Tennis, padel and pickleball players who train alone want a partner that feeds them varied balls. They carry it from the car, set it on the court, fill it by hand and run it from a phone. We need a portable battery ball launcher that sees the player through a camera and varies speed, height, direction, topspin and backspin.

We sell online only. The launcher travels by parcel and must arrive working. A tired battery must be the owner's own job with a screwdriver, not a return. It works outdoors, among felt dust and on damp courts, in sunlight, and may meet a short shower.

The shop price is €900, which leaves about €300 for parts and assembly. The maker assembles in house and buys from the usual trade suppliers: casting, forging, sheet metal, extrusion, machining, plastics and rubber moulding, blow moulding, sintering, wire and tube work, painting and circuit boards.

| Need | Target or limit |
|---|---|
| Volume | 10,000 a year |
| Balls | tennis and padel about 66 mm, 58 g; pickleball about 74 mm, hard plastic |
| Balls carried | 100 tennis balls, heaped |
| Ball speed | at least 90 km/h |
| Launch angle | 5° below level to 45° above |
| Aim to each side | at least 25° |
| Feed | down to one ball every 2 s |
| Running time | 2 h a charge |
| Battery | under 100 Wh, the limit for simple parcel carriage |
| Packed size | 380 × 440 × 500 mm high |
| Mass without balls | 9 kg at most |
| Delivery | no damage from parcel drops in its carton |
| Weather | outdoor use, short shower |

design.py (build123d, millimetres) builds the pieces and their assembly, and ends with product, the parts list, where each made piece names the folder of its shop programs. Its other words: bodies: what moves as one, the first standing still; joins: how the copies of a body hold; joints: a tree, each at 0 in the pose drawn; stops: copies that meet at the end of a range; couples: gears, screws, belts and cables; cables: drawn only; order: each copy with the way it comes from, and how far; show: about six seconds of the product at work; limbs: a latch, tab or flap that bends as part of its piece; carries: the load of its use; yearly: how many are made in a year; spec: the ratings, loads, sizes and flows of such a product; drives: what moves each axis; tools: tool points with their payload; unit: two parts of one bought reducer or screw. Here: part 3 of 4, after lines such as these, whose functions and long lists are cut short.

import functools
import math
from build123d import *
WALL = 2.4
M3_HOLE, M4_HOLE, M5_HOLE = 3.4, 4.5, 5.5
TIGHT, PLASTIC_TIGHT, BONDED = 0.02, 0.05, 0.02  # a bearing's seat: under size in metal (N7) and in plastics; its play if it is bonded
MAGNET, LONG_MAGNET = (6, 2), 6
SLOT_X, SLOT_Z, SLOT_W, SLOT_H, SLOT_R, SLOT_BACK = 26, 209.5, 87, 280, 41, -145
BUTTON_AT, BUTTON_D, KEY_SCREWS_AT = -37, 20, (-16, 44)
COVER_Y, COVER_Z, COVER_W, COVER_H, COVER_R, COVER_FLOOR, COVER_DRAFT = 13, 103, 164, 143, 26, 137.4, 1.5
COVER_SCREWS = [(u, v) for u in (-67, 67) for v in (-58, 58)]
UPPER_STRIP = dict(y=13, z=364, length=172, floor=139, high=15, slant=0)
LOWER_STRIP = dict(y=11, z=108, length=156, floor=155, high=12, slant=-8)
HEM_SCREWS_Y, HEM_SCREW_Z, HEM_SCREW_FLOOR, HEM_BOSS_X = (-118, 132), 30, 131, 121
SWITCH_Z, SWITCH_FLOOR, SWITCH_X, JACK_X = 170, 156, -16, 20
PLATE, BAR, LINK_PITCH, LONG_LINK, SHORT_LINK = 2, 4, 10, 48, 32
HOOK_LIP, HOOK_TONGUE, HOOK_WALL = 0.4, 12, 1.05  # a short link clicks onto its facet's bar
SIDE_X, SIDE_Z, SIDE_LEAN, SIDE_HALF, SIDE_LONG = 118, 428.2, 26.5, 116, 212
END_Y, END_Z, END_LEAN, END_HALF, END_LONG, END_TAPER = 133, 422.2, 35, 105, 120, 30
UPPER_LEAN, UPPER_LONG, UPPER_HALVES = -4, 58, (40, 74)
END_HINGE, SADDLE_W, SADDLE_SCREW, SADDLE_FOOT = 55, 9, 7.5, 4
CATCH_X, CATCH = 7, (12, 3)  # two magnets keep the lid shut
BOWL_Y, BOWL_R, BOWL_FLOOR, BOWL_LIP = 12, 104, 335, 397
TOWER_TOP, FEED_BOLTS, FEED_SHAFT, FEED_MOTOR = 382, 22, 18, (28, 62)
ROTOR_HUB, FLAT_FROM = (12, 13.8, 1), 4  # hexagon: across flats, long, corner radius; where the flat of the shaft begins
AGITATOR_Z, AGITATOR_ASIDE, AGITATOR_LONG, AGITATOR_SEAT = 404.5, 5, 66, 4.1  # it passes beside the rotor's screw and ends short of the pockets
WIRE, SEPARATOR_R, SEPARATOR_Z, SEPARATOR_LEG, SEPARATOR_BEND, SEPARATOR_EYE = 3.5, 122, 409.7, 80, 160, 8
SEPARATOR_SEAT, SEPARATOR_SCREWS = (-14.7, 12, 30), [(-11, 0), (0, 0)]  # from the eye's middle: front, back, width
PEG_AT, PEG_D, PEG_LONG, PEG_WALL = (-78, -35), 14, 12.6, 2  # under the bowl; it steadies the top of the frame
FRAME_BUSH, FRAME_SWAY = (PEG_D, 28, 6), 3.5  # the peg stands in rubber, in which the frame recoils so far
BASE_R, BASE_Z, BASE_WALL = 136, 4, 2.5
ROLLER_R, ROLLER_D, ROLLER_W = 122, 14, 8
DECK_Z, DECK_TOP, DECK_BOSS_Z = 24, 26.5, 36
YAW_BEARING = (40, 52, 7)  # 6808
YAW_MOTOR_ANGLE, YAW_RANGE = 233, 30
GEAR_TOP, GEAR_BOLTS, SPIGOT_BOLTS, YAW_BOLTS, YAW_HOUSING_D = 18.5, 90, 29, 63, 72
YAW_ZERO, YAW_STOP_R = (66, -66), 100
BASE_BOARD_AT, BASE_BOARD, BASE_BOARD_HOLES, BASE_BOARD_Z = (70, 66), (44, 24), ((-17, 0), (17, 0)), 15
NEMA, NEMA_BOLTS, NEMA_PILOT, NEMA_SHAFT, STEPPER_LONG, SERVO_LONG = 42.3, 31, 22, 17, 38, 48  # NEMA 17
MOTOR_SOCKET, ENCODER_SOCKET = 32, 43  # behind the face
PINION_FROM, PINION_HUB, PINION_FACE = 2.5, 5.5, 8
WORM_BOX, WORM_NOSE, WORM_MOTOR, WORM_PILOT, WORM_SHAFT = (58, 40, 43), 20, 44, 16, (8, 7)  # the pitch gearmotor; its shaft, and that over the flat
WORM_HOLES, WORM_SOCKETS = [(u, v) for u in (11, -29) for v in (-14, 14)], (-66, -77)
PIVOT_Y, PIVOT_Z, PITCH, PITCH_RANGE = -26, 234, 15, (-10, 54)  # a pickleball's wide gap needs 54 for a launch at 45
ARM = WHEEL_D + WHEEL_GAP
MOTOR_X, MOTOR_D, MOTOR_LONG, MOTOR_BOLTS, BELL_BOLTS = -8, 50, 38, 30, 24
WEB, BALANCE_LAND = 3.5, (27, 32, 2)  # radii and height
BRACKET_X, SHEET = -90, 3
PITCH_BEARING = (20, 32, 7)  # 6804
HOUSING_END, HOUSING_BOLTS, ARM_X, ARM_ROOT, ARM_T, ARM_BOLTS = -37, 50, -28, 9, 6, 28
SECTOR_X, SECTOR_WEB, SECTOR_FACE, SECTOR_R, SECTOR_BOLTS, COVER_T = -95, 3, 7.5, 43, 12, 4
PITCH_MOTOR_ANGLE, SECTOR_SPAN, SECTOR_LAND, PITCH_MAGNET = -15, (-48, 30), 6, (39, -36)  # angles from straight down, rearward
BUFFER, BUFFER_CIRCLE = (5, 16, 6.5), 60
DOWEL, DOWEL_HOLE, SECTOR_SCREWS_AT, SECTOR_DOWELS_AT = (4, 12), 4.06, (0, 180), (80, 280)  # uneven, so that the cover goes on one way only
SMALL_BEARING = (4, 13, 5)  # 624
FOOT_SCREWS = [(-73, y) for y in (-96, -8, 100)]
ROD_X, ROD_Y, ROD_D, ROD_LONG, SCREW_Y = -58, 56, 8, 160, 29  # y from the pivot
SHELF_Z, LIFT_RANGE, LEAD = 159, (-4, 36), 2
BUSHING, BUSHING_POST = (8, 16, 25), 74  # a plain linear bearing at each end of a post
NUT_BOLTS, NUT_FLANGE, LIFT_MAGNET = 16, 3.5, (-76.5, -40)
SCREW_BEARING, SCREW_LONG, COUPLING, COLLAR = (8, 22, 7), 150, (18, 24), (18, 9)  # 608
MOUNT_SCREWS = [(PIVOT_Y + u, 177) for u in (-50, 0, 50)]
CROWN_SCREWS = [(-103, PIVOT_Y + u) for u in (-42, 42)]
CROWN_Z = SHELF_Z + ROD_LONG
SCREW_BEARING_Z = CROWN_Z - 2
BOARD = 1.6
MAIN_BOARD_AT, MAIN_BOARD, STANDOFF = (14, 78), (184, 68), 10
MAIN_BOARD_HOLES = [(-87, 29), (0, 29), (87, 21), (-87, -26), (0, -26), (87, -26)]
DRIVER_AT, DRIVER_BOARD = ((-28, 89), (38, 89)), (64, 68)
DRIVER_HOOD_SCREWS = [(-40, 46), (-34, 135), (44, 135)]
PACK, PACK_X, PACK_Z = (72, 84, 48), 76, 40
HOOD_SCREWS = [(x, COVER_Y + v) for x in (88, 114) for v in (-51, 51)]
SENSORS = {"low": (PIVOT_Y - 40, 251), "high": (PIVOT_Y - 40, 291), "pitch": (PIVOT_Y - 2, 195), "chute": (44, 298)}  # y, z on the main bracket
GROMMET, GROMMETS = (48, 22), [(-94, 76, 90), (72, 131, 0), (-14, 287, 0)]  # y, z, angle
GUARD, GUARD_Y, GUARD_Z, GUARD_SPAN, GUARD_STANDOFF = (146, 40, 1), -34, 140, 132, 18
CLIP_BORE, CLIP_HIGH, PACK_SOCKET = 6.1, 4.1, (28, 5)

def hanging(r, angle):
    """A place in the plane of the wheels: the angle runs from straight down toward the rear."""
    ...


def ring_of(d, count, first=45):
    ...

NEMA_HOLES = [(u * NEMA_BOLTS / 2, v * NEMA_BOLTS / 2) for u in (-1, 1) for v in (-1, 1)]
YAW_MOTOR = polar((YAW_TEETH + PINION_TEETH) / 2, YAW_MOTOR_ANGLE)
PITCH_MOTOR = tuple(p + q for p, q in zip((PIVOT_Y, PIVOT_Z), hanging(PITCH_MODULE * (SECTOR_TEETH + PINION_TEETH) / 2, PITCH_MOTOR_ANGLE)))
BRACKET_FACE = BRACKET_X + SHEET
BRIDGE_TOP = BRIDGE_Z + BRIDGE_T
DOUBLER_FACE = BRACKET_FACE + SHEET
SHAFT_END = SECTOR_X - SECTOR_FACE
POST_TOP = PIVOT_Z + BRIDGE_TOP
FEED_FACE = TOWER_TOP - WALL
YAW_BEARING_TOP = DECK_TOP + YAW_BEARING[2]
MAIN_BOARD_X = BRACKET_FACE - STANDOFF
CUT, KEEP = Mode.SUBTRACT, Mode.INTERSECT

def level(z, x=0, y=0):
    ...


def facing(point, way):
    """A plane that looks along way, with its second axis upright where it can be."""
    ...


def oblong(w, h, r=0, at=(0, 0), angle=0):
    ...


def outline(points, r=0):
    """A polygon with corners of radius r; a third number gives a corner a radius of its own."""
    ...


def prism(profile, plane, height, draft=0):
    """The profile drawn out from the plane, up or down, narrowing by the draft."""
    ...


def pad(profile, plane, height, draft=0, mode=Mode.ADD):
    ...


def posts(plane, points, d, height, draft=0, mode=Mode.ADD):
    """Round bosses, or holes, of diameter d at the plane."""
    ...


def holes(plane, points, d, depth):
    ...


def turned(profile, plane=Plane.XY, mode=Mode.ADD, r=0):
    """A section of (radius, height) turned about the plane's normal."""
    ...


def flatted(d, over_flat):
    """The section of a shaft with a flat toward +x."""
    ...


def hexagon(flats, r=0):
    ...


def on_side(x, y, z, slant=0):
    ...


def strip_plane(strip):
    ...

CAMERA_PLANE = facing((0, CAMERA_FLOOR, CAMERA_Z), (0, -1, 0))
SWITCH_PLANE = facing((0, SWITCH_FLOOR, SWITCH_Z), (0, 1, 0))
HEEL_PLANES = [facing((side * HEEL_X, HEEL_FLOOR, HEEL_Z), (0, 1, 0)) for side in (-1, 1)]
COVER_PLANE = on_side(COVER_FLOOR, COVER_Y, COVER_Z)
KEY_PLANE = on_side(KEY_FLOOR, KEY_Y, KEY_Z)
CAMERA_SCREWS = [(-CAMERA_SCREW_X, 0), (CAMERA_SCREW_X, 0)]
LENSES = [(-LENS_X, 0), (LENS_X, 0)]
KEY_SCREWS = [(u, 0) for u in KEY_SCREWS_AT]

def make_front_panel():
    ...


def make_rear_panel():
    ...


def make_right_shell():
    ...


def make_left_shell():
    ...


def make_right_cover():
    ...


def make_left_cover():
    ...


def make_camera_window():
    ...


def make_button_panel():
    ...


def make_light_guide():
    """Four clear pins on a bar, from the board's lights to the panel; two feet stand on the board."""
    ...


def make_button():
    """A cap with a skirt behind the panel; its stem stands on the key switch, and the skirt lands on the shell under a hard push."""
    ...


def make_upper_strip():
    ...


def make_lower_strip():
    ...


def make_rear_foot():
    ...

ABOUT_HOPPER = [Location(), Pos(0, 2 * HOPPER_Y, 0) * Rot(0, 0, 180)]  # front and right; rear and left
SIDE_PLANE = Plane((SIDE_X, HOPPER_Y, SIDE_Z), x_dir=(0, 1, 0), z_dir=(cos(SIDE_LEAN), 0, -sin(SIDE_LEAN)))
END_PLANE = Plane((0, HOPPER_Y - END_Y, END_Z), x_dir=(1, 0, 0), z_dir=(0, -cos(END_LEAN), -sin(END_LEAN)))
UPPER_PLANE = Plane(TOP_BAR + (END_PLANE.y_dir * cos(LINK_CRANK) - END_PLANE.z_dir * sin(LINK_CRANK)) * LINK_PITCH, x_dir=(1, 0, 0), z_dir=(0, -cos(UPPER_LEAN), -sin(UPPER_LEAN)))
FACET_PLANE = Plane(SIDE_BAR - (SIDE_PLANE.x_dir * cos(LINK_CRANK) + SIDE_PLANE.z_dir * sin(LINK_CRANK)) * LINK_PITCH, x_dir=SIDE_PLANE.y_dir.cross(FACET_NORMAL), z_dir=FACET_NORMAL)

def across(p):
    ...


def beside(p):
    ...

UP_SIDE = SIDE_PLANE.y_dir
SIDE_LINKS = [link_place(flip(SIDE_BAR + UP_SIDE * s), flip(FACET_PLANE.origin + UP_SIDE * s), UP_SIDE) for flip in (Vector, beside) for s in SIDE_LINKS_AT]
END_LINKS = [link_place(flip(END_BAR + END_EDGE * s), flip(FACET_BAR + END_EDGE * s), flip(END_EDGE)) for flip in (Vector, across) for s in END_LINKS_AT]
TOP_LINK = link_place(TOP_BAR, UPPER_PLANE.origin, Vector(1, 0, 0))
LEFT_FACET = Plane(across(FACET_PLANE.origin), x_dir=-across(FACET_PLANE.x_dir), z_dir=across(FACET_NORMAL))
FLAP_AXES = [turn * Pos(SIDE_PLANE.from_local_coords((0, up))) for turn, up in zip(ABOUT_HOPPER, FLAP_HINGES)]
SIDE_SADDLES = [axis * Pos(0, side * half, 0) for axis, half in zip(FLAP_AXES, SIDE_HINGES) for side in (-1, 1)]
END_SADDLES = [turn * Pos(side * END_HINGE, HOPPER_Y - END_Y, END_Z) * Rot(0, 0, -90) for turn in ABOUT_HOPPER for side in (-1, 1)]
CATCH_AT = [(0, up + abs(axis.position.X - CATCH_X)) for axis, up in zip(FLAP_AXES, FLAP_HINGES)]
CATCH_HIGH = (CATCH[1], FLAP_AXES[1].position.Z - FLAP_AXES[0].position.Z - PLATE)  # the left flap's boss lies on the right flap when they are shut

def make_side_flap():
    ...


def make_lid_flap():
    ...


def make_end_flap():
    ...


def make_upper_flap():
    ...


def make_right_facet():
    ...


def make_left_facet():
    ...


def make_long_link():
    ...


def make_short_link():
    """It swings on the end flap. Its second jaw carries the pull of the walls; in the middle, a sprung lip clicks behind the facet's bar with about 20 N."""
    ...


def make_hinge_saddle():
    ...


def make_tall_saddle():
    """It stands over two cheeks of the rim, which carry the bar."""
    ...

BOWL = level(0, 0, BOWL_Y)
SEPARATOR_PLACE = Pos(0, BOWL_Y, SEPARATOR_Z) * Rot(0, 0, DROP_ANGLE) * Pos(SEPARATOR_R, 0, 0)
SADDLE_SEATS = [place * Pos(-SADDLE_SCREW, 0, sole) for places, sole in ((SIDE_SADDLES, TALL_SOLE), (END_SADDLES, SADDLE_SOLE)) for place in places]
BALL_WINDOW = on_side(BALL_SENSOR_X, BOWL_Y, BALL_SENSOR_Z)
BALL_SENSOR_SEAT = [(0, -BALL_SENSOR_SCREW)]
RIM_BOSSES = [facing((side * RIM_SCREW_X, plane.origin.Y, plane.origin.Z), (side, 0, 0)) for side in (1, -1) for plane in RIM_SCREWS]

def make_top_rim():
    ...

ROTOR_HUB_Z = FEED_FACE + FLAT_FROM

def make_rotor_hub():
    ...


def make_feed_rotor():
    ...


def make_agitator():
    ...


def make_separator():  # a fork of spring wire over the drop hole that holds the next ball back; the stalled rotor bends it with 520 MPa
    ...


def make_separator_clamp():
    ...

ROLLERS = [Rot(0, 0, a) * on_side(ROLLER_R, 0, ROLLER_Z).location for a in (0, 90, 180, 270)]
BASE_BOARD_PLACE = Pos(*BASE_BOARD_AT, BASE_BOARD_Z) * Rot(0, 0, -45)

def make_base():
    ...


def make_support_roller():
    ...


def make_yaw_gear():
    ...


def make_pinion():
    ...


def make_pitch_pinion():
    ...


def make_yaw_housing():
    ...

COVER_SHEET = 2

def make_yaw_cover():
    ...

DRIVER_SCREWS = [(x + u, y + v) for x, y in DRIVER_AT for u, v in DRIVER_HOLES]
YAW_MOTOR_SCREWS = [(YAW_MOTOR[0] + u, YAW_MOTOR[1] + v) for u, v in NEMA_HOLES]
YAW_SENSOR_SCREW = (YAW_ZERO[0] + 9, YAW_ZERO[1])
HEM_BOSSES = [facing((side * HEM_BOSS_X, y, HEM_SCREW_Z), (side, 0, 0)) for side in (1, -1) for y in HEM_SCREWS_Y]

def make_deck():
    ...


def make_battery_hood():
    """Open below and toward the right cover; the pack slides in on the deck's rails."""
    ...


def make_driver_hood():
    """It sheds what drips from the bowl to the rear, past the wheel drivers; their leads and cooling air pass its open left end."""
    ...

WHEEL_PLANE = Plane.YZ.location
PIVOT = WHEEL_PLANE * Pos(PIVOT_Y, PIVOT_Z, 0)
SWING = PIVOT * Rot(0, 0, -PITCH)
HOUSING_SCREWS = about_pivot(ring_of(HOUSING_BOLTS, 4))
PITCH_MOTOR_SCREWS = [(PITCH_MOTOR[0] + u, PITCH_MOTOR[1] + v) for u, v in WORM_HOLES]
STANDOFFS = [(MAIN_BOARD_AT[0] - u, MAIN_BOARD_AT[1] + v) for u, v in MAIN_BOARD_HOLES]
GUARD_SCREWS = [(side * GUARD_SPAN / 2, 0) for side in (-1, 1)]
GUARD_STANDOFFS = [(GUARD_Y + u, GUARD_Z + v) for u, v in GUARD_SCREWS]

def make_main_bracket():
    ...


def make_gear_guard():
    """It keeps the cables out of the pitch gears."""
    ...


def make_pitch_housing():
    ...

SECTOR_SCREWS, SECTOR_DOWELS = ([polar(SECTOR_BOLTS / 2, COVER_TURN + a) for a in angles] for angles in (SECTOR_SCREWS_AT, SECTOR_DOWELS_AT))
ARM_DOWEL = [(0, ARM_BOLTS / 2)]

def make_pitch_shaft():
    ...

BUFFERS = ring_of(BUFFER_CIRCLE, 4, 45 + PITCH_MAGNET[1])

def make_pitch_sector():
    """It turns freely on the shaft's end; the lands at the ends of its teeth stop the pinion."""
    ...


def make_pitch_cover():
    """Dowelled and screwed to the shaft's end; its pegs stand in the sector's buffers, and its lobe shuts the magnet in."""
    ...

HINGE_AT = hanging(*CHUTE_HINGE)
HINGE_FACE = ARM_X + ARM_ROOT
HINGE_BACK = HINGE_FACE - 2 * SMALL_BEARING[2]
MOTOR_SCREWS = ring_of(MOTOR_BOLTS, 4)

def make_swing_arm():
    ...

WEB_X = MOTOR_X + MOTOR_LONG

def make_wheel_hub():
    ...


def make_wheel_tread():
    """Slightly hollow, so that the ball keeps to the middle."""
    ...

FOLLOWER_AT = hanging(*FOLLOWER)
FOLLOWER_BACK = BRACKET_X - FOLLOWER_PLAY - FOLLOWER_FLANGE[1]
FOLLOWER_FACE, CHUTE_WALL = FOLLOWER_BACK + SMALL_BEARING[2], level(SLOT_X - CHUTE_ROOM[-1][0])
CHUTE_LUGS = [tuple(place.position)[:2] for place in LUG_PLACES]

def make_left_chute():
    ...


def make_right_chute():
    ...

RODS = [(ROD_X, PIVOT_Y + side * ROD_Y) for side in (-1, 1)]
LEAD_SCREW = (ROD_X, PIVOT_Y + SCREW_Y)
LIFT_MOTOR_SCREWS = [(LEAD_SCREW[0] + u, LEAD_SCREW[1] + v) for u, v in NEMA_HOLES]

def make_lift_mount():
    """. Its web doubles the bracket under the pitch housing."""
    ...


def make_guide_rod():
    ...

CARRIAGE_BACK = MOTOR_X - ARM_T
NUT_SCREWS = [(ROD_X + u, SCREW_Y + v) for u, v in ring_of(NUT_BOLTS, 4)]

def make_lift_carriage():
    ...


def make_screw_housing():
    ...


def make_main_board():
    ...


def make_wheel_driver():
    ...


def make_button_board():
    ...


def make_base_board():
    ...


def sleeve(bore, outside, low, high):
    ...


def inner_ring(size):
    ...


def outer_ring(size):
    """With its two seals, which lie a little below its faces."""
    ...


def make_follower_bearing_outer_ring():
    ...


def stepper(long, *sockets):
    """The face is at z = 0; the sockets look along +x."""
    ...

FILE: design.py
def make_worm_stepper():
    """The gearbox's face is at z = 0; the motor lies toward -x, its sockets look along +y."""
    long, wide, deep = WORM_BOX
    motor = on_side(WORM_NOSE - long, 0, -deep / 2)
    with BuildPart() as part:
        pad(oblong(long, wide, 3, at=(WORM_NOSE - long / 2, 0)), level(0), -deep)
        with BuildSketch(motor):
            chamfer(Rectangle(NEMA, NEMA).vertices(), 4)
        extrude(amount=-WORM_MOTOR)
        for back in WORM_SOCKETS:
            pad(oblong(7, 16), facing((back, NEMA / 2, -deep / 2), (0, 1, 0)), 4)
        posts(level(0), [(0, 0)], WORM_PILOT, 2)
        holes(level(0), WORM_HOLES, 4, -7)
        holes(level(2), [(0, 0)], WORM_SHAFT[0] + 0.08, -32)
    return part.part


def motor_shaft(d, inside, flat_from, long, flat=0.5):
    with BuildPart() as part:
        posts(level(-inside), [(0, 0)], d, inside + flat_from)
        pad(flatted(d, d - flat), level(flat_from), long - flat_from)
    return part.part


def make_wheel_stator():
    with BuildPart() as part:
        turned([(4.04, 0), (23, 0), (24, 1), (24, 7), (11, 7), (11, 10), (20, 10), (20, 30), (8, 30), (8, 32), (4.04, 32)])
        holes(level(0), MOTOR_SCREWS, 4, 6.5)
    return part.part


def make_wheel_bell():
    r = MOTOR_D / 2
    with BuildPart() as part:
        turned([(0, -2), (5, -2), (5, -0.05), (4, -0.05), (4, 32.05), (20.5, 32.05), (20.5, 8), (r, 8), (r, MOTOR_LONG - 2), (r - 2, MOTOR_LONG), (3.98, MOTOR_LONG), (3.98, MOTOR_LONG + WEB), (0, MOTOR_LONG + WEB)])
        holes(level(MOTOR_LONG), ring_of(BELL_BOLTS, 4), 4, -5.5)
    return part.part


def make_feed_motor():
    d, long = FEED_MOTOR
    with BuildPart() as part:
        turned([(3.04, 2), (7, 2), (7, 0), (d / 2, 0), (d / 2, -30), (d / 2 - 0.3, -30), (d / 2 - 0.3, -long), (0, -long), (0, -20), (3.04, -20)])
        holes(level(0), ring_of(FEED_BOLTS, 4), 3, -5)
    return part.part


def make_feed_shaft():
    with BuildPart() as part:
        add(motor_shaft(6, 19.95, FLAT_FROM, FEED_SHAFT))
        holes(level(FEED_SHAFT), [(0, 0)], 3, -6)
    return part.part


def make_lead_screw():
    with BuildPart() as part:
        turned([(0, 0), (3.2, 0), (4, 0.8), (4, SCREW_LONG - 0.8), (3.2, SCREW_LONG), (0, SCREW_LONG)])
    return part.part


def make_lead_nut():
    with BuildPart() as part:
        turned([(4.04, -10), (5.1, -10), (5.1, 0), (11, 0), (11, NUT_FLANGE), (5.1, NUT_FLANGE), (5.1, 5), (4.04, 5)])
        holes(level(0), ring_of(NUT_BOLTS, 4), M3_HOLE, NUT_FLANGE)
    return part.part


def make_linear_bearing():
    rod, outside, long = BUSHING
    r = (outside - BONDED) / 2
    with BuildPart() as part:
        turned([(rod / 2 + 0.02, 0), (r - 0.4, 0), (r, 0.4), (r, long - 0.4), (r - 0.4, long), (rod / 2 + 0.02, long)])
    return part.part


def make_collar():
    """Its boss looks down."""
    d, long = COLLAR
    with BuildPart() as part:
        turned([(ROD_D / 2, 0), (5.5, 0), (5.5, 1), (d / 2, 1), (d / 2, long), (ROD_D / 2, long)])
    return part.part


def make_coupling():
    d, long = COUPLING
    with BuildPart() as part:
        turned([(2.5, 0), (d / 2, 0), (d / 2, long), (4, long), (4, long - 11), (2.5, long - 11)])
    return part.part


def sensor(long, wide, thick):
    """A potted module with a tapped hole at the origin; it senses at its far end."""
    with BuildPart() as part:
        pad(oblong(long, wide, 1.5, at=(long / 2 - 5, 0)), level(0), thick)
        holes(level(0), [(0, 0)], 3, thick)
    return part.part


def make_ball_sensor():
    """Its nose looks along -z into the hood on the bowl."""
    with BuildPart() as part:
        pad(oblong(12, 40, 1.5, at=(0, -15)), level(0), 4)
        posts(level(0), [(0, 0)], 5.8, -2)
        holes(level(0), BALL_SENSOR_SEAT, 3.2, 4)
    return part.part


def make_camera():
    """Its board lies against the back of the recess; the lenses look along +z."""
    with BuildPart() as part:
        pad(oblong(128, 24, 3), level(0), -BOARD)
        pad(oblong(24, 18, 1), level(-BOARD), -5)
        for x, y in LENSES:
            turned([(0, 0), (6.3, 0), (6.3, 13.6), (4.5, 13.6), (4.2, 12.8), (0, 13.4)], level(0, x, y))
        holes(level(0), CAMERA_SCREWS, 3.2, -BOARD)
    return part.part


def make_battery():
    with BuildPart() as part:
        pad(oblong(*PACK[:2], 3), level(0), PACK[2])
        fillet(part.edges().group_by(Axis.Z)[-1], 2)
        pad(oblong(5.5, 10.5, 1.5, at=(PACK_SOCKET[0], 0)), level(PACK[2]), PACK_SOCKET[1])  # XT30
    return part.part


def make_grommet():
    wide, tall = GROMMET
    with BuildPart() as part:
        pad(oblong(wide, tall, 8), level(0), SHEET)
        pad(oblong(wide + 4, tall + 4, 10), level(0), -1.5)
        pad(oblong(wide + 4, tall + 4, 10), level(SHEET), 1.5)
        pad(oblong(wide - 4, tall - 4, 6), level(-2), SHEET + 4, mode=CUT)
    return part.part


def make_frame_bush():
    bore, outside, long = FRAME_BUSH
    with BuildPart() as part:
        turned([(bore / 2, 0), (outside / 2 - 0.5, 0), (outside / 2, 0.5), (outside / 2, long), (bore / 2 + 1, long), (bore / 2, long - 1)])
    return part.part


def make_cable_clip():
    """The cable runs along x."""
    with BuildPart() as part:
        pad(oblong(12, 12, 2), level(0), 1)
        posts(on_side(-2, 0, CLIP_HIGH), [(0, 0)], CLIP_BORE + 1.6, 4)
        holes(on_side(-2, 0, CLIP_HIGH), [(0, 0)], CLIP_BORE - 0.1, 4)
        pad(oblong(4, 1.2, at=(2, 0)), on_side(-2, 0, CLIP_HIGH), 4, mode=CUT)
    return part.part


def make_key_switch():
    with BuildPart() as part:
        pad(oblong(6, 6), level(0), 2.4)
        holes(level(2.4), [(0, 0)], 3.1, -1.2)
    return part.part


def make_key_plunger():
    with BuildPart() as part:
        posts(level(1.5), [(0, 0)], 3, 1.6)
    return part.part


def make_rocker_switch():
    with BuildPart() as part:
        pad(oblong(21, 15), level(0), 2)
        pad(outline([(-8.3, 2), (8.3, 2), (8.3, 5.1), (-8.3, 3.1)]), Plane.XZ.offset(-5), 10)
        pad(oblong(19, 12.7), level(0), -11)
        add([prism(oblong(0.8, 4.8, at=(u, 0)), level(-11), -6) for u in (-3.5, 3.5)])
    return part.part


def make_charge_jack():
    with BuildPart() as part:
        turned([(1, 0), (1, -7), (2.85, -7), (2.85, 2), (5, 2), (5, 0), (4, 0), (4, -8), (3.25, -8), (3.25, -13), (0, -13), (0, 0)])
    return part.part

# ================================================================ Standard parts
def button_screw(d, long):
    """ISO 7380"""
    r, high, key = 0.95 * d, 0.55 * d, {3: 2, 4: 2.5, 5: 3}[d]
    with BuildPart() as part:
        with BuildSketch(Plane.XZ):
            with BuildLine():
                Polyline((0.38 * d, high), (0, high), (0, -long), (0.38 * d, -long), (d / 2, 0.12 * d - long), (d / 2, 0), (r, 0), (r, 0.15 * high))
                RadiusArc((r, 0.15 * high), (0.38 * d, high), -1.2 * d)
            make_face()
        revolve(axis=Axis.Z)
        pad(hexagon(key), level(high), -0.3 * d, mode=CUT)
    return part.part


def countersunk_screw(d, long):
    """ISO 10642"""
    with BuildPart() as part:
        turned([(0, 0), (1.12 * d, 0), (d / 2, -0.62 * d), (d / 2, -long), (0, -long)])
        pad(hexagon(2.5), level(0), -1.6, mode=CUT)
    return part.part


def tapping_screw(long):
    with BuildPart() as part:
        turned([(0, 2.4), (1.8, 2.4), (2.75, 1.4), (2.75, 0), (1.45, 0), (1.45, 2.3 - long), (0.3, -long), (0, -long)])
        add([prism(oblong(2.8, 0.7, angle=a), level(2.4), -1.3) for a in (0, 90)], mode=CUT)
    return part.part


def plug(d, low, high):
    with BuildPart() as part:
        posts(level(low), [(0, 0)], d, high - low)
    return part.part


def make_set_screw():
    with BuildPart() as part:
        turned([(0, 0), (1.5, 0), (1.5, -3.65), (1.15, -4), (0, -4)])
        pad(hexagon(1.5), level(0), -1.5, mode=CUT)
    return part.part


def make_clinch_nut():
    with BuildPart() as part:
        turned([(2, -0.9), (2.7, -0.9), (2.7, 0), (3.95, 0), (3.95, 2), (2, 2)])
    return part.part


def make_jack_nut():
    with BuildPart() as part:
        pad(hexagon(13), level(0), 4)
        holes(level(0), [(0, 0)], 8, 4)
    return part.part


# ================================================================ Where the pieces stand
HERE, FLIP = Location(), Rot(180, 0, 0)


def at(frame, points, z, way=1):
    """Places in a frame at the height z, looking up (1) or down (-1)."""
    frame = frame.location if isinstance(frame, Plane) else frame
    return [frame * Pos(u, v, z) * (HERE if way > 0 else FLIP) for u, v in points]


def both_sides(places):
    """The places on the right, then their like on the left."""
    planes = [p if isinstance(p, Plane) else Plane(p) for p in places]
    return [p.location for p in planes] + [Plane(across(p.origin), x_dir=across(p.x_dir), z_dir=across(p.z_dir)).location for p in planes]


MIDDLE = [(0, 0)]
YAW_DRIVE = Pos(*YAW_MOTOR, DECK_TOP) * FLIP
PITCH_DRIVE = WHEEL_PLANE * Pos(*PITCH_MOTOR, BRACKET_FACE) * FLIP
LIFT_DRIVE = Pos(*LEAD_SCREW, SHELF_Z - SHEET) * Rot(0, 0, 90)
STEPPER_PLACE = YAW_DRIVE * Rot(0, 0, 90)
PINIONS = [YAW_DRIVE * Rot(0, 0, 180 - YAW_MOTOR_ANGLE), PITCH_DRIVE * Rot(0, 0, -90 - PITCH_MOTOR_ANGLE)]  # a tooth points at the gear
SET_SCREWS = [place * on_side(end, 0, PINION_FROM + 2.7).location for place, end in zip(PINIONS, (6, 7))]
CARRIAGE = Pos(0, PIVOT_Y, PIVOT_Z)
WHEELS = [PIVOT, SWING * Pos(0, -ARM, 0)]
WHEEL_MOTORS = [place * Pos(0, 0, MOTOR_X) for place in WHEELS]
PITCH_BEARINGS = [PIVOT * Pos(0, 0, x) for x in (BRACKET_X, HOUSING_END - PITCH_BEARING[2])]
CHUTE_BEARINGS = [*at(SWING, [HINGE_AT], HINGE_BACK), *at(SWING, [HINGE_AT], HINGE_FACE - SMALL_BEARING[2])]
FOLLOWER_BEARING = SWING * Pos(*FOLLOWER_AT, FOLLOWER_BACK)
COUPLING_Z = SHELF_Z + 3
COLLARS = [  # under the screw's bearing; on a rod at the two ends of the stroke
    Pos(*LEAD_SCREW, SCREW_BEARING_Z) * FLIP,
    Pos(*RODS[1], POST_TOP - BUSHING_POST + LIFT_RANGE[0] - COLLAR[1]),
    Pos(*RODS[1], POST_TOP + LIFT_RANGE[1] + COLLAR[1]) * FLIP,
]
BUSHINGS = at(HERE, RODS, POST_TOP - BUSHING_POST) + at(HERE, RODS, POST_TOP - BUSHING[2])
PITCH_COVER_PLACE = PIVOT * Rot(0, 0, PITCH_MAGNET[1]) * Pos(0, 0, SHAFT_END - COVER_T)
DOWELS = at(SWING, SECTOR_DOWELS, SHAFT_END - COVER_T) + at(SWING, ARM_DOWEL, ARM_X - DOWEL[1] / 2)
CATCHES = [turn * SIDE_PLANE.location * Pos(*place, -PLATE / 2 - high) for turn, place, high in zip(ABOUT_HOPPER, CATCH_AT, CATCH_HIGH)]
GUARD_PLACE = facing((BRACKET_FACE - GUARD_STANDOFF, GUARD_Y, GUARD_Z), (-1, 0, 0)).location
CLIPS = [  # the lower wheel's lead: arm, doubler, bracket; the upper wheel's: lift motor; two under the bowl
    SWING * Pos(-7, -50, ARM_X) * Rot(0, 0, 75) * FLIP,
    on_side(DOUBLER_FACE, PIVOT_Y + 26, 194).location,
    on_side(BRACKET_FACE, 37, 116, -90).location,
    on_side(ROD_X + NEMA / 2, LEAD_SCREW[1] + 10, 143, -90).location,
    *[place * Rot(0, 0, 180) for place in at(HERE, [(SLOT_X, -36), (SLOT_X, -50)], BOWL_FLOOR - WALL, -1)],
]
FEED_DRIVE = Pos(0, BOWL_Y, FEED_FACE)
MAIN_BOARD_PLACE = facing((MAIN_BOARD_X, *MAIN_BOARD_AT), (-1, 0, 0)).location
DRIVERS = at(HERE, DRIVER_AT, DECK_BOSS_Z)
KEY_BOARD_PLACE = KEY_PLANE.offset(-WALL - BOARD).location
KEY_SWITCH = KEY_BOARD_PLACE * Pos(BUTTON_AT, 0, BOARD)
CAMERA = CAMERA_PLANE.offset(-WALL).location
BATTERY = Pos(PACK_X + PACK[0] / 2, COVER_Y, PACK_Z)
ROCKER, JACK = at(SWITCH_PLANE, [(-SWITCH_X, 0), (-JACK_X, 0)], 0)
HALL_SENSORS = [  # yaw, pitch, lift low and high
    Pos(*YAW_SENSOR_SCREW, DECK_TOP) * Rot(0, 0, 180),
    WHEEL_PLANE * Pos(*SENSORS["pitch"], BRACKET_X) * FLIP * Rot(0, 0, 180),
    *[WHEEL_PLANE * Pos(*SENSORS[k], BRACKET_FACE) * Rot(0, 0, 90) for k in ("low", "high")],
]
CHUTE_SENSOR = WHEEL_PLANE * Pos(*SENSORS["chute"], BRACKET_FACE)
BALL_SENSOR = BALL_WINDOW.location
MAGNETS = [Pos(*YAW_ZERO, 21 - MAGNET[1]), CARRIAGE * Pos(*LIFT_MAGNET, BRIDGE_TOP - MAGNET[1])]

# Screws by size, each with the joint that it closes
TAPPING = {
    "yaw gear": at(HERE, ring_of(GEAR_BOLTS, 4, 0), GEAR_TOP),
    "base board": at(BASE_BOARD_PLACE, BASE_BOARD_HOLES, BOARD),
    "yaw cover": at(HERE, ring_of(SPIGOT_BOLTS, 3, 105), YAW_BEARING_TOP + COVER_SHEET),
    "drivers": at(HERE, DRIVER_SCREWS, DECK_BOSS_Z + BOARD),
    "hood": at(HERE, HOOD_SCREWS, DECK_BOSS_Z + WALL),
    "chute": at(SWING, CHUTE_LUGS, SLOT_X + WALL),
    "driver hood": at(HERE, DRIVER_HOOD_SCREWS, DECK_BOSS_Z + 2),
    "right rim": [plane.offset(WALL).location for plane in RIM_BOSSES[:2]],
    "left rim": [plane.offset(WALL).location for plane in RIM_BOSSES[2:]],
    "separator": at(SEPARATOR_PLACE, SEPARATOR_SCREWS, WIRE + COVER_SHEET),
    "ball sensor": at(BALL_WINDOW, BALL_SENSOR_SEAT, 4),
    "covers": both_sides(at(COVER_PLANE, COVER_SCREWS, 2)),
}
LONG_TAPPING = {
    "camera": at(CAMERA, CAMERA_SCREWS, -BOARD, -1),
    "buttons": at(KEY_BOARD_PLACE, KEY_SCREWS, 0, -1),
    "saddles": [seat * Pos(0, 0, SADDLE_FOOT) for seat in SADDLE_SEATS],
}
M3X6 = {
    "yaw motor": at(HERE, YAW_MOTOR_SCREWS, DECK_Z, -1),
    "yaw sensor": at(HERE, [YAW_SENSOR_SCREW], DECK_Z, -1),
    "pitch sensor": at(WHEEL_PLANE, [SENSORS["pitch"]], BRACKET_FACE),
    "sensors": at(WHEEL_PLANE, [SENSORS[k] for k in ("low", "high", "chute")], BRACKET_X, -1),
    "lift motor": at(HERE, LIFT_MOTOR_SCREWS, SHELF_Z),
    "main board": at(MAIN_BOARD_PLACE, MAIN_BOARD_HOLES, BOARD),
    "guard": at(GUARD_PLACE, GUARD_SCREWS, GUARD[2]),
    "feed motor": at(BOWL, ring_of(FEED_BOLTS, 4), TOWER_TOP),
    "feed rotor": at(FEED_DRIVE, MIDDLE, FEED_SHAFT + 2),
}
M3X8 = {"yaw housing": at(HERE, ring_of(YAW_BOLTS, 4, 0), DECK_Z, -1), "nut": at(CARRIAGE, NUT_SCREWS, BRIDGE_TOP + NUT_FLANGE)}
M4X8 = {
    "pitch motor": at(WHEEL_PLANE, PITCH_MOTOR_SCREWS, BRACKET_X, -1),
    "lift mount": at(WHEEL_PLANE, MOUNT_SCREWS, BRACKET_X, -1),
    "crown": at(HERE, CROWN_SCREWS, CROWN_Z + 3),
    "rod heads": at(HERE, RODS, CROWN_Z + 3),
    "bracket": at(HERE, FOOT_SCREWS, DECK_BOSS_Z + SHEET),
    "upper hub": at(WHEELS[0], ring_of(BELL_BOLTS, 4), WEB_X + WEB),
    "lower hub": at(WHEELS[1], ring_of(BELL_BOLTS, 4), WEB_X + WEB),
}
M4X12 = {"pitch housing": at(WHEEL_PLANE, HOUSING_SCREWS, BRACKET_X, -1), "follower": [FOLLOWER_BEARING * FLIP], "sector": at(SWING, SECTOR_SCREWS, SHAFT_END - COVER_T, -1)}
M4X16 = {"arm": at(SWING, ring_of(ARM_BOLTS, 4), ARM_X + ARM_ROOT), "hinge": [CHUTE_BEARINGS[0] * FLIP]}
SUNK = {"upper motor": at(WHEELS[0], MOTOR_SCREWS, CARRIAGE_BACK, -1), "lower motor": at(WHEELS[1], MOTOR_SCREWS, CARRIAGE_BACK, -1)}
ROD_SCREWS = {"rod feet": at(HERE, RODS, SHELF_Z - SHEET, -1)}
M4_INSERTS = {"deck": at(HERE, FOOT_SCREWS, DECK_BOSS_Z), "chute": at(SWING, [HINGE_AT], HINGE_FACE, -1) + at(SWING, [FOLLOWER_AT], FOLLOWER_FACE, -1)}
CLINCH_NUTS = {"crown": at(HERE, CROWN_SCREWS, CROWN_Z - SHEET, -1), "lift mount": at(WHEEL_PLANE, MOUNT_SCREWS, DOUBLER_FACE)}


def every(table):
    return [place for places in table.values() for place in places]


if __name__ == "__main__":
    roller, hub, tread, rod = make_support_roller(), make_wheel_hub(), make_wheel_tread(), make_guide_rod()
    upper_strip, lower_strip, rear_foot, low_saddle, tall_saddle = make_upper_strip(), make_lower_strip(), make_rear_foot(), make_hinge_saddle(), make_tall_saddle()
    end_flap, upper_flap, left_facet = make_end_flap(), make_upper_flap(), make_left_facet()
    long_link, short_link, driver, stator, bell = make_long_link(), make_short_link(), make_wheel_driver(), make_wheel_stator(), make_wheel_bell()
    servo, shaft, hall, magnet = stepper(SERVO_LONG, MOTOR_SOCKET, ENCODER_SOCKET), motor_shaft(5, 29.95, 2.2, NEMA_SHAFT), sensor(18, 9, 4), plug(MAGNET[0], 0, MAGNET[1])
    pitch_inner, pitch_outer, chute_inner, chute_outer = (ring(size) for size in (PITCH_BEARING, SMALL_BEARING) for ring in (inner_ring, outer_ring))
    foot, pin, collar, bushing, grommet, clip = plug(20, -BASE_Z, 0), plug(4, 0, 16), make_collar(), make_linear_bearing(), make_grommet(), make_cable_clip()
    buffer, dowel, catch, rod_screw = sleeve(*BUFFER[:2], 0, BUFFER[2]), plug(DOWEL[0], 0, DOWEL[1]), plug(CATCH[0], 0, CATCH[1]), countersunk_screw(4, 10)
    tapping, long_tapping, sunk, set_screw, clinch = tapping_screw(9.5), tapping_screw(13), countersunk_screw(4, 12), make_set_screw(), make_clinch_nut()
    m3x6, m3x8, m4x8, m4x12, m4x16, m5x20 = (button_screw(*size) for size in ((3, 6), (3, 8), (4, 8), (4, 12), (4, 16), (5, 20)))
    m4_insert, m5_insert, standoff, long_standoff = sleeve(4, 5, -8, 0), sleeve(5, 6, -10, 0), sleeve(3, 4.2, 0, STANDOFF), sleeve(3, 4.2, 0, GUARD_STANDOFF)
    assembly = Compound(children=[
        HERE * make_base(),  # Base-1
        *[place * foot for place in at(HERE, ring_of(2 * ROLLER_R, 4, 0), BASE_Z)],  # Foot
        *[place * roller for place in ROLLERS],  # Support roller
        *[place * Pos(0, 0, -8) * pin for place in ROLLERS],  # Roller pin
        HERE * make_yaw_gear(),  # Yaw gear-1
        BASE_BOARD_PLACE * make_base_board(),  # Base board-1
        Pos(0, 0, DECK_TOP) * inner_ring(YAW_BEARING),  # Yaw bearing inner ring-1
        Pos(0, 0, DECK_TOP) * outer_ring(YAW_BEARING),  # Yaw bearing outer ring-1
        Pos(0, 0, DECK_TOP) * make_yaw_housing(),  # Yaw housing-1
        Pos(0, 0, YAW_BEARING_TOP) * make_yaw_cover(),  # Yaw cover-1
        HERE * make_deck(),  # Deck-1
        STEPPER_PLACE * stepper(STEPPER_LONG, MOTOR_SOCKET),  # Stepper-1
        PINIONS[0] * shaft,  # Stepper shaft-1
        LIFT_DRIVE * servo,  # Encoder stepper-1
        LIFT_DRIVE * shaft,  # Encoder stepper shaft-1
        PITCH_DRIVE * make_worm_stepper(),  # Worm stepper-1
        PINIONS[1] * motor_shaft(WORM_SHAFT[0], 29.95, 2.2, NEMA_SHAFT, WORM_SHAFT[0] - WORM_SHAFT[1]),  # Worm stepper shaft-1
        PINIONS[0] * make_pinion(),  # Pinion-1
        PINIONS[1] * make_pitch_pinion(),  # Pitch pinion-1
        *[place * set_screw for place in SET_SCREWS],  # Set screw
        WHEEL_PLANE * make_main_bracket(),  # Main bracket-1
        PIVOT * make_pitch_housing(),  # Pitch housing-1
        *[place * pitch_inner for place in PITCH_BEARINGS],  # Pitch bearing inner ring
        *[place * pitch_outer for place in PITCH_BEARINGS],  # Pitch bearing outer ring
        SWING * make_pitch_shaft(),  # Pitch shaft-1
        PIVOT * make_pitch_sector(),  # Pitch sector-1
        PITCH_COVER_PLACE * make_pitch_cover(),  # Pitch cover-1
        *[place * buffer for place in at(PIVOT, BUFFERS, SHAFT_END)],  # Buffer
        *[place * dowel for place in DOWELS],  # Dowel
        PIVOT * Pos(*hanging(*PITCH_MAGNET), SHAFT_END + 0.2) * plug(MAGNET[0], 0, LONG_MAGNET),  # Long magnet-1
        GUARD_PLACE * make_gear_guard(),  # Gear guard-1
        SWING * make_swing_arm(),  # Swing arm-1
        *[place * stator for place in WHEEL_MOTORS],  # Wheel motor stator
        *[place * bell for place in WHEEL_MOTORS],  # Wheel motor rotor
        *[place * hub for place in WHEELS],  # Wheel hub
        *[place * tread for place in WHEELS],  # Wheel tread
        SWING * make_left_chute(),  # Left chute-1
        SWING * make_right_chute(),  # Right chute-1
        *[place * chute_inner for place in CHUTE_BEARINGS],  # Chute bearing inner ring
        *[place * chute_outer for place in CHUTE_BEARINGS],  # Chute bearing outer ring
        FOLLOWER_BEARING * inner_ring(SMALL_BEARING),  # Follower bearing inner ring-1
        FOLLOWER_BEARING * make_follower_bearing_outer_ring(),  # Follower bearing outer ring-1
        WHEEL_PLANE * make_lift_mount(),  # Lift mount-1
        *[place * rod for place in at(HERE, RODS, SHELF_Z)],  # Guide rod
        Pos(*LEAD_SCREW, COUPLING_Z) * make_coupling(),  # Coupling-1
        Pos(*LEAD_SCREW, COUPLING_Z + COUPLING[1] - 11) * make_lead_screw(),  # Lead screw-1
        Pos(*LEAD_SCREW, POST_TOP) * make_lead_nut(),  # Lead nut-1
        *[place * collar for place in COLLARS],  # Collar
        Pos(*LEAD_SCREW, SCREW_BEARING_Z) * inner_ring(SCREW_BEARING),  # Screw bearing inner ring-1
        Pos(*LEAD_SCREW, SCREW_BEARING_Z) * outer_ring(SCREW_BEARING),  # Screw bearing outer ring-1
        HERE * make_screw_housing(),  # Screw housing-1
        Pos(*PEG_AT, CROWN_Z + 3) * make_frame_bush(),  # Frame bush-1
        CARRIAGE * make_lift_carriage(),  # Lift carriage-1
        *[place * bushing for place in BUSHINGS],  # Linear bearing
        *[place * hall for place in HALL_SENSORS],  # Hall sensor
        *[place * magnet for place in MAGNETS],  # Magnet
        CHUTE_SENSOR * sensor(20, 12, 8),  # Chute sensor-1
        MAIN_BOARD_PLACE * make_main_board(),  # Main board-1
        *[place * driver for place in DRIVERS],  # Wheel driver
        HERE * make_driver_hood(),  # Driver hood-1
        HERE * make_battery_hood(),  # Battery hood-1
        BATTERY * make_battery(),  # Battery-1
        HERE * make_front_panel(),  # Front panel-1
        HERE * make_rear_panel(),  # Rear panel-1
        HERE * make_right_shell(),  # Right shell-1
        HERE * make_left_shell(),  # Left shell-1
        HERE * make_right_cover(),  # Right cover-1
        HERE * make_left_cover(),  # Left cover-1
        HERE * make_camera_window(),  # Camera window-1
        CAMERA * make_camera(),  # Camera-1
        HERE * make_button_panel(),  # Button panel-1
        KEY_PLANE.location * Pos(BUTTON_AT, 0, 0) * make_button(),  # Button-1
        KEY_PLANE.location * make_light_guide(),  # Light guide-1
        KEY_BOARD_PLACE * make_button_board(),  # Button board-1
        KEY_SWITCH * make_key_switch(),  # Key switch-1
        KEY_SWITCH * make_key_plunger(),  # Key plunger-1
        ROCKER * make_rocker_switch(),  # Main switch-1
        JACK * make_charge_jack(),  # Charge jack-1
        JACK * Pos(0, 0, -WALL - 4) * make_jack_nut(),  # Jack nut-1
        *[place * upper_strip for place in both_sides([strip_plane(UPPER_STRIP)])],  # Upper strip
        *[place * lower_strip for place in both_sides([strip_plane(LOWER_STRIP)])],  # Lower strip
        *[plane.location * rear_foot for plane in HEEL_PLANES],  # Rear foot
        HERE * make_top_rim(),  # Top rim-1
        FEED_DRIVE * make_feed_motor(),  # Feed motor-1
        FEED_DRIVE * make_feed_shaft(),  # Feed motor shaft-1
        Pos(0, BOWL_Y, ROTOR_HUB_Z) * make_rotor_hub(),  # Rotor hub-1
        BOWL.location * make_feed_rotor(),  # Feed rotor-1
        on_side(0, BOWL_Y + AGITATOR_ASIDE, AGITATOR_Z).location * make_agitator(),  # Agitator-1
        SEPARATOR_PLACE * Pos(0, 0, WIRE / 2) * make_separator(),  # Separator-1
        SEPARATOR_PLACE * Pos(0, 0, WIRE) * make_separator_clamp(),  # Separator clamp-1
        BALL_SENSOR * make_ball_sensor(),  # Ball sensor-1
        SIDE_PLANE.location * make_side_flap(),  # Side flap-1
        ABOUT_HOPPER[1] * SIDE_PLANE.location * make_lid_flap(),  # Lid flap-1
        *[place * catch for place in CATCHES],  # Lid magnet
        *[turn * END_PLANE.location * end_flap for turn in ABOUT_HOPPER],  # End flap
        *[turn * UPPER_PLANE.location * upper_flap for turn in ABOUT_HOPPER],  # Upper flap
        *[turn * FACET_PLANE.location * make_right_facet() for turn in ABOUT_HOPPER],  # Right facet
        *[turn * LEFT_FACET.location * left_facet for turn in ABOUT_HOPPER],  # Left facet
        *[turn * place * long_link for turn in ABOUT_HOPPER for place in SIDE_LINKS + [TOP_LINK]],  # Long link
        *[turn * place * short_link for turn in ABOUT_HOPPER for place in END_LINKS],  # Short link
        *[place * tall_saddle for place in SIDE_SADDLES],  # Tall saddle
        *[place * low_saddle for place in END_SADDLES],  # Hinge saddle
        *[place * tapping for place in every(TAPPING)],  # Tapping screw
        *[place * long_tapping for place in every(LONG_TAPPING)],  # Long tapping screw
        *[place * m3x6 for place in every(M3X6)],  # Screw M3x6
        *[place * m3x8 for place in every(M3X8)],  # Screw M3x8
        *[place * m4x8 for place in every(M4X8)],  # Screw M4x8 with thread lock
        *[place * m4x12 for place in every(M4X12)],  # Screw M4x12
        *[place * m4x16 for place in every(M4X16)],  # Screw M4x16
        *[place * sunk for place in every(SUNK)],  # Motor screw
        *[place * rod_screw for place in every(ROD_SCREWS)],  # Rod screw
        *[plane.offset(HEM_SCREW_FLOOR - HEM_BOSS_X).location * m5x20 for plane in HEM_BOSSES],  # Hem screw
        *[place * m4_insert for place in every(M4_INSERTS)],  # Insert M4
        *[plane.location * m5_insert for plane in HEM_BOSSES],  # Insert M5
        *[place * clinch for place in every(CLINCH_NUTS)],  # Clinch nut
        *[place * standoff for place in at(WHEEL_PLANE, STANDOFFS, BRACKET_FACE, -1)],  # Standoff
        *[place * long_standoff for place in at(WHEEL_PLANE, GUARD_STANDOFFS, BRACKET_FACE, -1)],  # Long standoff
        *[on_side(BRACKET_X, *place).location * grommet for place in GROMMETS],  # Grommet
        *[place * clip for place in CLIPS],  # Cable clip
    ])


# ================================================================ Product
GREY, BLACK, LIME, DARK = "#c4c0b6 plastic", "#1c1f26 plastic", "#d4f06a plastic", "black plastic"
NYLON, POM, ALLOY, CASTING, PLATE_ALLOY = "PA6-GF30", "acetal (POM)", "aluminium 6061-T6", "aluminium A380", "aluminium 5052-H32"
X, Y, Z = Vector(1, 0, 0), Vector(0, 1, 0), Vector(0, 0, 1)


def xyz(v):
    return [round(k, 3) for k in Vector(v.position if isinstance(v, Location) else v)]


def way_of(place):
    return Plane(place).z_dir


def made(material, finish, *names, **more):
    return {name: {"folder": name.lower().replace(" ", "_"), "material": material, "finish": finish, **more} for name in names}


def unit(bought, finish, material, grams, **more):
    return {"bought": bought, "finish": finish, "material": material, "grams": grams, **more}


def tapped(d, points, start, end):
    return [{"male": False, "d": d, "pitch": {3: 0.5, 4: 0.7}[d], "from": [*p, start], "to": [*p, end]} for p in points]


def copies(name, *numbers):
    return [f"{name}-{k}" for k in (range(1, numbers[0] + 1) if len(numbers) == 1 else numbers)]


def one(*names):
    return [f"{name}-1" for name in names]


def numbered(name, table):
    """For each joint of a table of screws: its copies, and the way that each comes from."""
    count = iter(range(1, 200))
    return {joint: [(f"{name}-{next(count)}", way_of(place)) for place in places] for joint, places in table.items()}


FASTENERS = {}
for name, table in (("Tapping screw", TAPPING), ("Long tapping screw", LONG_TAPPING), ("Screw M3x6", M3X6), ("Screw M3x8", M3X8), ("Screw M4x8 with thread lock", M4X8), ("Screw M4x12", M4X12), ("Screw M4x16", M4X16), ("Motor screw", SUNK), ("Rod screw", ROD_SCREWS)):
    FASTENERS |= numbered(name, table)
INSERTS, NUTS = numbered("Insert M4", M4_INSERTS), numbered("Clinch nut", CLINCH_NUTS)
FASTENERS["hem"] = numbered("Hem screw", {"hem": [plane.location for plane in HEM_BOSSES]})["hem"]
INSERTS["hem"] = numbered("Insert M5", {"hem": [plane.location for plane in HEM_BOSSES]})["hem"]


def screws(*joints, table=FASTENERS):
    return [name for joint in joints for name, _ in table[joint]]


def put(names, way=None, travel=40):
    return {"put": [names] if isinstance(names, str) else names, **({"from": xyz(way), "travel": travel} if way else {})}


def drive_in(*joints, table=FASTENERS, travel=22):
    """One step for the screws that come from the same side."""
    sides = {}
    for name, way in (screw for joint in joints for screw in table[joint]):
        sides.setdefault(tuple(xyz(way)), []).append(name)
    return [put(names, way, travel) for way, names in sides.items()]


def group(name, steps, way, travel):
    return [{"group": name, "steps": steps}, put("@" + name, way, travel)]


def rings(name, k=1):
    return [f"{name} bearing {side} ring-{k}" for side in ("inner", "outer")]


def hinge(name, on, at, axis, span=None, moves=None, **more):
    return {"name": name, "type": "hinge", "on": on, "moves": moves or name, "at": xyz(at), "axis": xyz(axis), **({"range": list(span)} if span else {}), **more}

STEPPER = "NEMA 17 stepper motor 42 x 38, 0.42 N m, 1.5 A"
SERVO = "NEMA 17 closed-loop stepper motor 42 x 48 with magnetic encoder, 0.42 N m, 1.5 A"
WORM = "NEMA 17 closed-loop stepper motor 42 x 34 with magnetic encoder, 0.26 N m, 1.5 A, on a self-locking worm gearbox 58 x 40, 31:1, 7 N m"
OUTRUNNER = "brushless outer-rotor motor 50 x 38, 24 V 150 W, 320 rpm/V, with Hall sensors"
GEARMOTOR = "DC gear motor 28 x 62 with encoder, 24 V 6 W, 264:1, 1.5 N m"
SCREW_SET, THIN_BEARING, TACT = "lead screw Tr8x2 x 150 with bronze flange nut", "sealed ball bearing 6808-2RS, 40 x 52 x 7", "tactile key switch 6 x 6, 12 V 50 mA"
FLANGED_BEARING = "sealed flanged ball bearing F624-2RS, 4 x 13 x 5, flange 15"
PIECES = {
    **made("ASA", GREY, "Front panel", "Top rim"),
    **made(NYLON, GREY, "Hinge saddle", "Tall saddle"),
    **made("ASA", BLACK, "Rear panel", "Right shell", "Left shell", "Right cover", "Left cover", "Button panel"),
    **made("ASA", "white plastic", "Button"),
    **made("PC", "clear", "Light guide"),
    **made("ASA", "#c3c5c9 plastic", "Side flap", "Lid flap"),
    **made("PC", "#08090c plastic", "Camera window", "End flap", "Upper flap", "Right facet", "Left facet"),
    **made(POM, BLACK, "Long link", "Short link", flexible=True),
    **made("TPU", LIME, "Upper strip", "Lower strip"),
    **made("TPU", BLACK, "Rear foot", "Wheel tread"),
    **made(NYLON, DARK, "Base", "Deck", "Screw housing"),
    **made("PC-ABS", DARK, "Battery hood", "Driver hood", "Feed rotor"),
    **made(POM, DARK, "Support roller", "Yaw gear", "Pitch sector", "Left chute", "Right chute"),
    **made("PC", DARK, "Gear guard"),
    **made("sintered steel", "steel", "Pinion", "Pitch pinion", "Rotor hub"),
    **made(ALLOY, "aluminium", "Yaw housing", "Pitch housing"),
    **made("aluminium 7075-T6", "aluminium", "Pitch shaft"),
    **made(PLATE_ALLOY, "aluminium", "Yaw cover", "Separator clamp"),
    **made(PLATE_ALLOY, "black paint", "Main bracket", "Lift mount"),
    **made(CASTING, "aluminium", "Swing arm", "Wheel hub", "Pitch cover"),
    **made(CASTING, "black paint", "Lift carriage"),
    **made("hardened shaft steel", "steel", "Guide rod"),
    **made("stainless steel 304", "stainless steel", "Agitator"),
    **made("stainless spring steel 301", "stainless steel", "Separator"),
    **made("FR4", "black", "Main board", "Wheel driver", "Button board", "Base board"),
    "Stepper": unit(STEPPER, "blackened steel", "steel", 245, threads=tapped(3, NEMA_HOLES, 0, -4.5)),
    "Stepper shaft": unit(STEPPER, "steel", "steel", 7),
    "Encoder stepper": unit(SERVO, "blackened steel", "steel", 280, threads=tapped(3, NEMA_HOLES, 0, -4.5)),
    "Encoder stepper shaft": unit(SERVO, "steel", "steel", 7),
    "Worm stepper": unit(WORM, "blackened steel", "steel", 350, threads=tapped(4, WORM_HOLES, 0, -7)),
    "Worm stepper shaft": unit(WORM, "steel", "steel", 18),
    "Buffer": unit("polyurethane bush 5 x 16 x 6.5, 80 Shore A", "black rubber", "TPU", 1.4),
    "Frame bush": unit("rubber bush 14 x 28 x 6, 40 Shore A", "black rubber", "rubber EPDM", 3),
    "Wheel motor stator": unit(OUTRUNNER, "black paint", "steel", 140, threads=tapped(4, MOTOR_SCREWS, 0, 6.5)),
    "Wheel motor rotor": unit(OUTRUNNER, "steel", "steel", 110, threads=tapped(4, ring_of(BELL_BOLTS, 4), MOTOR_LONG, MOTOR_LONG - 5.5)),
    "Feed motor": unit(GEARMOTOR, "steel", "steel", 160, threads=tapped(3, ring_of(FEED_BOLTS, 4), 0, -5)),
    "Feed motor shaft": unit(GEARMOTOR, "steel", "steel", 10, threads=tapped(3, MIDDLE, FEED_SHAFT, FEED_SHAFT - 6)),
    "Lead screw": unit(SCREW_SET, "stainless steel", "stainless steel", 47),
    "Lead nut": unit(SCREW_SET, "brass", "bronze", 12),
    "Coupling": unit("clamp coupling 5 to 8, 18 x 24", "aluminium", "aluminium", 14),
    "Collar": unit("clamp collar 8 x 18 x 9 with bearing boss", "blackened steel", "steel", 12),
    "Linear bearing": unit("plain linear bearing 8 x 16 x 25, polymer liner in an aluminium sleeve, 960 N running, 6700 N static", "aluminium", "aluminium", 9),
    "Roller pin": unit("pin 4 x 16, knurled at one end", "stainless steel", "stainless steel", 1.6),
    "Grommet": unit("rubber grommet for a cut-out of 48 x 22 in 3 mm sheet", "black rubber", "rubber EPDM", 2.5),
    "Cable clip": unit("self-adhesive cable clip 12 x 12", DARK, "PA6", 0.3),
    "Yaw bearing inner ring": unit(THIN_BEARING, "steel", "steel", 13),
    "Yaw bearing outer ring": unit(THIN_BEARING, "steel", "steel", 20),
    "Follower bearing inner ring": unit(FLANGED_BEARING, "steel", "steel", 1),
    "Follower bearing outer ring": unit(FLANGED_BEARING, "steel", "steel", 2.5),
    **{f"{name} bearing {side} ring": {"bought": f"BEARING {size}"} for name, size in (("Pitch", 6804), ("Screw", 608), ("Chute", 624)) for side in ("inner", "outer")},
    "Hall sensor": unit("Hall home and limit sensor, 3.3 V 5 mA", DARK, "plastic", 2, threads=tapped(3, MIDDLE, 0, 4)),
    "Chute sensor": unit("diffuse reflection sensor, 3.3 V 20 mA", DARK, "plastic", 4, threads=tapped(3, MIDDLE, 0, 8)),
    "Ball sensor": unit("time-of-flight sensor for ball size, 3.3 V 20 mA", DARK, "plastic", 3),
    "Camera": unit("stereo camera module with vision processor, 5 V 3 W", "#20242c plastic", "plastic", 35),
    "Battery": unit("lithium-ion battery pack 6S 21.6 V 4.5 Ah 97 Wh with protection board, thermistor and 30 A fuse", "blue plastic", "plastic", 480),
    "Key switch": unit(TACT, DARK, "plastic", 0.2),
    "Key plunger": unit(TACT, DARK, "plastic", 0.02),
    "Hem screw": {"bought": "ISO7380 M5x20", "finish": "stainless steel"},
    **{name: {"bought": size} for name, size in {  # every metric screw comes with a locking patch
        "Main switch": "SWITCH rocker", "Charge jack": "JACK 5.5x2.1", "Jack nut": "ISO4035 M8x1", "Foot": "FOOT 20x4", "Magnet": "MAGNET 6x2", "Long magnet": "MAGNET 6x6", "Lid magnet": "MAGNET 12x3",
        "Dowel": "ISO2338 4x12", "Rod screw": "ISO10642 M4x10",
        "Tapping screw": "TAPPING 2.9x9.5", "Long tapping screw": "TAPPING 2.9x13", "Screw M3x6": "ISO7380 M3x6", "Screw M3x8": "ISO7380 M3x8",
        "Screw M4x8 with thread lock": "ISO7380 M4x8", "Screw M4x12": "ISO7380 M4x12", "Screw M4x16": "ISO7380 M4x16", "Motor screw": "ISO10642 M4x12", "Set screw": "ISO4026 M3x4",
        "Insert M4": "INSERT M4x8", "Insert M5": "INSERT M5x10", "Clinch nut": "CLINCH M4", "Standoff": "STANDOFF M3x10", "Long standoff": "STANDOFF M3x18",
    }.items()},
}

# ---- The hopper folds into a flat lid, 453 high: the short links are clicked open, facets and upper flaps go in, then the end flaps,
# Each half: its flaps' names and the side flap's copy, and for each facet its copy, name and long links.
HALVES = [
    ("right flap", "front flap", "Side flap-1", [("Right facet-1", "right front facet", (1, 2)), ("Left facet-2", "right rear facet", (3, 4))]),
    ("left flap", "rear flap", "Lid flap-1", [("Right facet-2", "left rear facet", (6, 7)), ("Left facet-1", "left front facet", (8, 9))]),
]
FOLD = {"hook": 68.5, "facet": 123, "upper": 180 - END_LEAN + UPPER_LEAN, "end": 90 + END_LEAN, "side": 90 + SIDE_LEAN}
HOPPER = {"bodies": {}, "joins": [], "joints": [], "stops": [], "limbs": []}
HOOK_SWING, LIP_BEND, LIP_ROOT = 217, 6, Pos(LINK_PITCH / 2 + 0.6, 0, 2.5)  # a short link swings on until it lies on its flap
LIP_BOX = [[LIP_ROOT.position.X, -HOOK_TONGUE / 2 - 0.3, -BAR], [LINK_PITCH, HOOK_TONGUE / 2 + 0.3, BAR]]
UNHOOKED = {f"hook {k}": FOLD["hook"] for k in range(1, 9)}
FACETS_IN = UNHOOKED | {name: FOLD["facet"] for *_, facets in HALVES for _, name, *_ in facets}
UPPERS_IN = FACETS_IN | {"upper " + end: FOLD["upper"] for _, end, *_ in HALVES}
ENDS_IN = UPPERS_IN | {end: FOLD["end"] for _, end, *_ in HALVES}
for k, (turn, (side, end, flap, facets)) in enumerate(zip(ABOUT_HOPPER, HALVES)):
    spot, way = (lambda p: (turn * Pos(p)).position), (lambda v: Vector(v).rotate(Axis.Z, 180 * k))
    end_flap, upper_flap, top_link, catch = f"End flap-{k + 1}", f"Upper flap-{k + 1}", f"Long link-{5 * k + 5}", f"Lid magnet-{k + 1}"
    long_links = copies("Long link", *range(5 * k + 1, 5 * k + 5))
    HOPPER["bodies"] |= {side: [flap, catch, *long_links], end: [end_flap, top_link], "upper " + end: [upper_flap]}
    HOPPER["joins"] += [[link, flap, "clamp"] for link in long_links] + [[top_link, end_flap, "clamp"], [catch, flap, "glue"]]
    HOPPER["joints"] += [
        hinge(side, "body", FLAP_AXES[k], way(-Y), (0, FOLD["side"]), after=ENDS_IN | {name: FOLD["side"] for name, *_ in HALVES[:k]}),
        hinge(end, "body", spot(END_PLANE.origin), way(-X), (0, FOLD["end"]), after=UPPERS_IN),
        hinge("upper " + end, end, spot(UPPER_PLANE.origin), way(-X), (0, FOLD["upper"]), holds_by=[top_link, upper_flap], after=FACETS_IN),
    ]
    HOPPER["stops"] += [{"joint": joint, "at": 0, "between": [name, "Top rim-1"]} for joint, name in ((side, flap), (end, end_flap))]
    HOPPER["stops"].append({"joint": "upper " + end, "at": 0, "between": [upper_flap, end_flap]})
    for j, place in enumerate(END_LINKS, 4 * k + 1):
        jaw = Plane(turn * place * Pos(-LINK_PITCH / 2, 0, 0))
        HOPPER["bodies"][f"hook {j}"] = [f"Short link-{j}"]
        HOPPER["joints"].append(hinge(f"hook {j}", end, jaw.origin, -jaw.y_dir, (0, HOOK_SWING), holds_by=[f"Short link-{j}", end_flap], after={f"lip {j}": LIP_BEND}))
        HOPPER["limbs"].append({"name": f"lip {j}", "of": f"Short link-{j}", "box": LIP_BOX, "at": xyz(turn * place * LIP_ROOT), "axis": xyz(-jaw.y_dir), "range": [0, LIP_BEND]})
    for (facet, name, grips), flip, sense in zip(facets, (Vector, beside), (-1, 1)):
        HOPPER["bodies"][name] = [facet]
        HOPPER["joints"].append(hinge(name, side, spot(flip(FACET_PLANE.origin)), way(UP_SIDE) * sense, (0, FOLD["facet"]), holds_by=[f"Long link-{grips[0]}", facet], after=UNHOOKED))
HOPPER["stops"].append({"joint": "left flap", "at": FOLD["side"], "between": ["Lid flap-1", "Side flap-1"]})

YAW_MOTOR_PARTS, PITCH_MOTOR_PARTS, LIFT_MOTOR_PARTS = (one(name, name + " shaft") for name in ("Stepper", "Worm stepper", "Encoder stepper"))
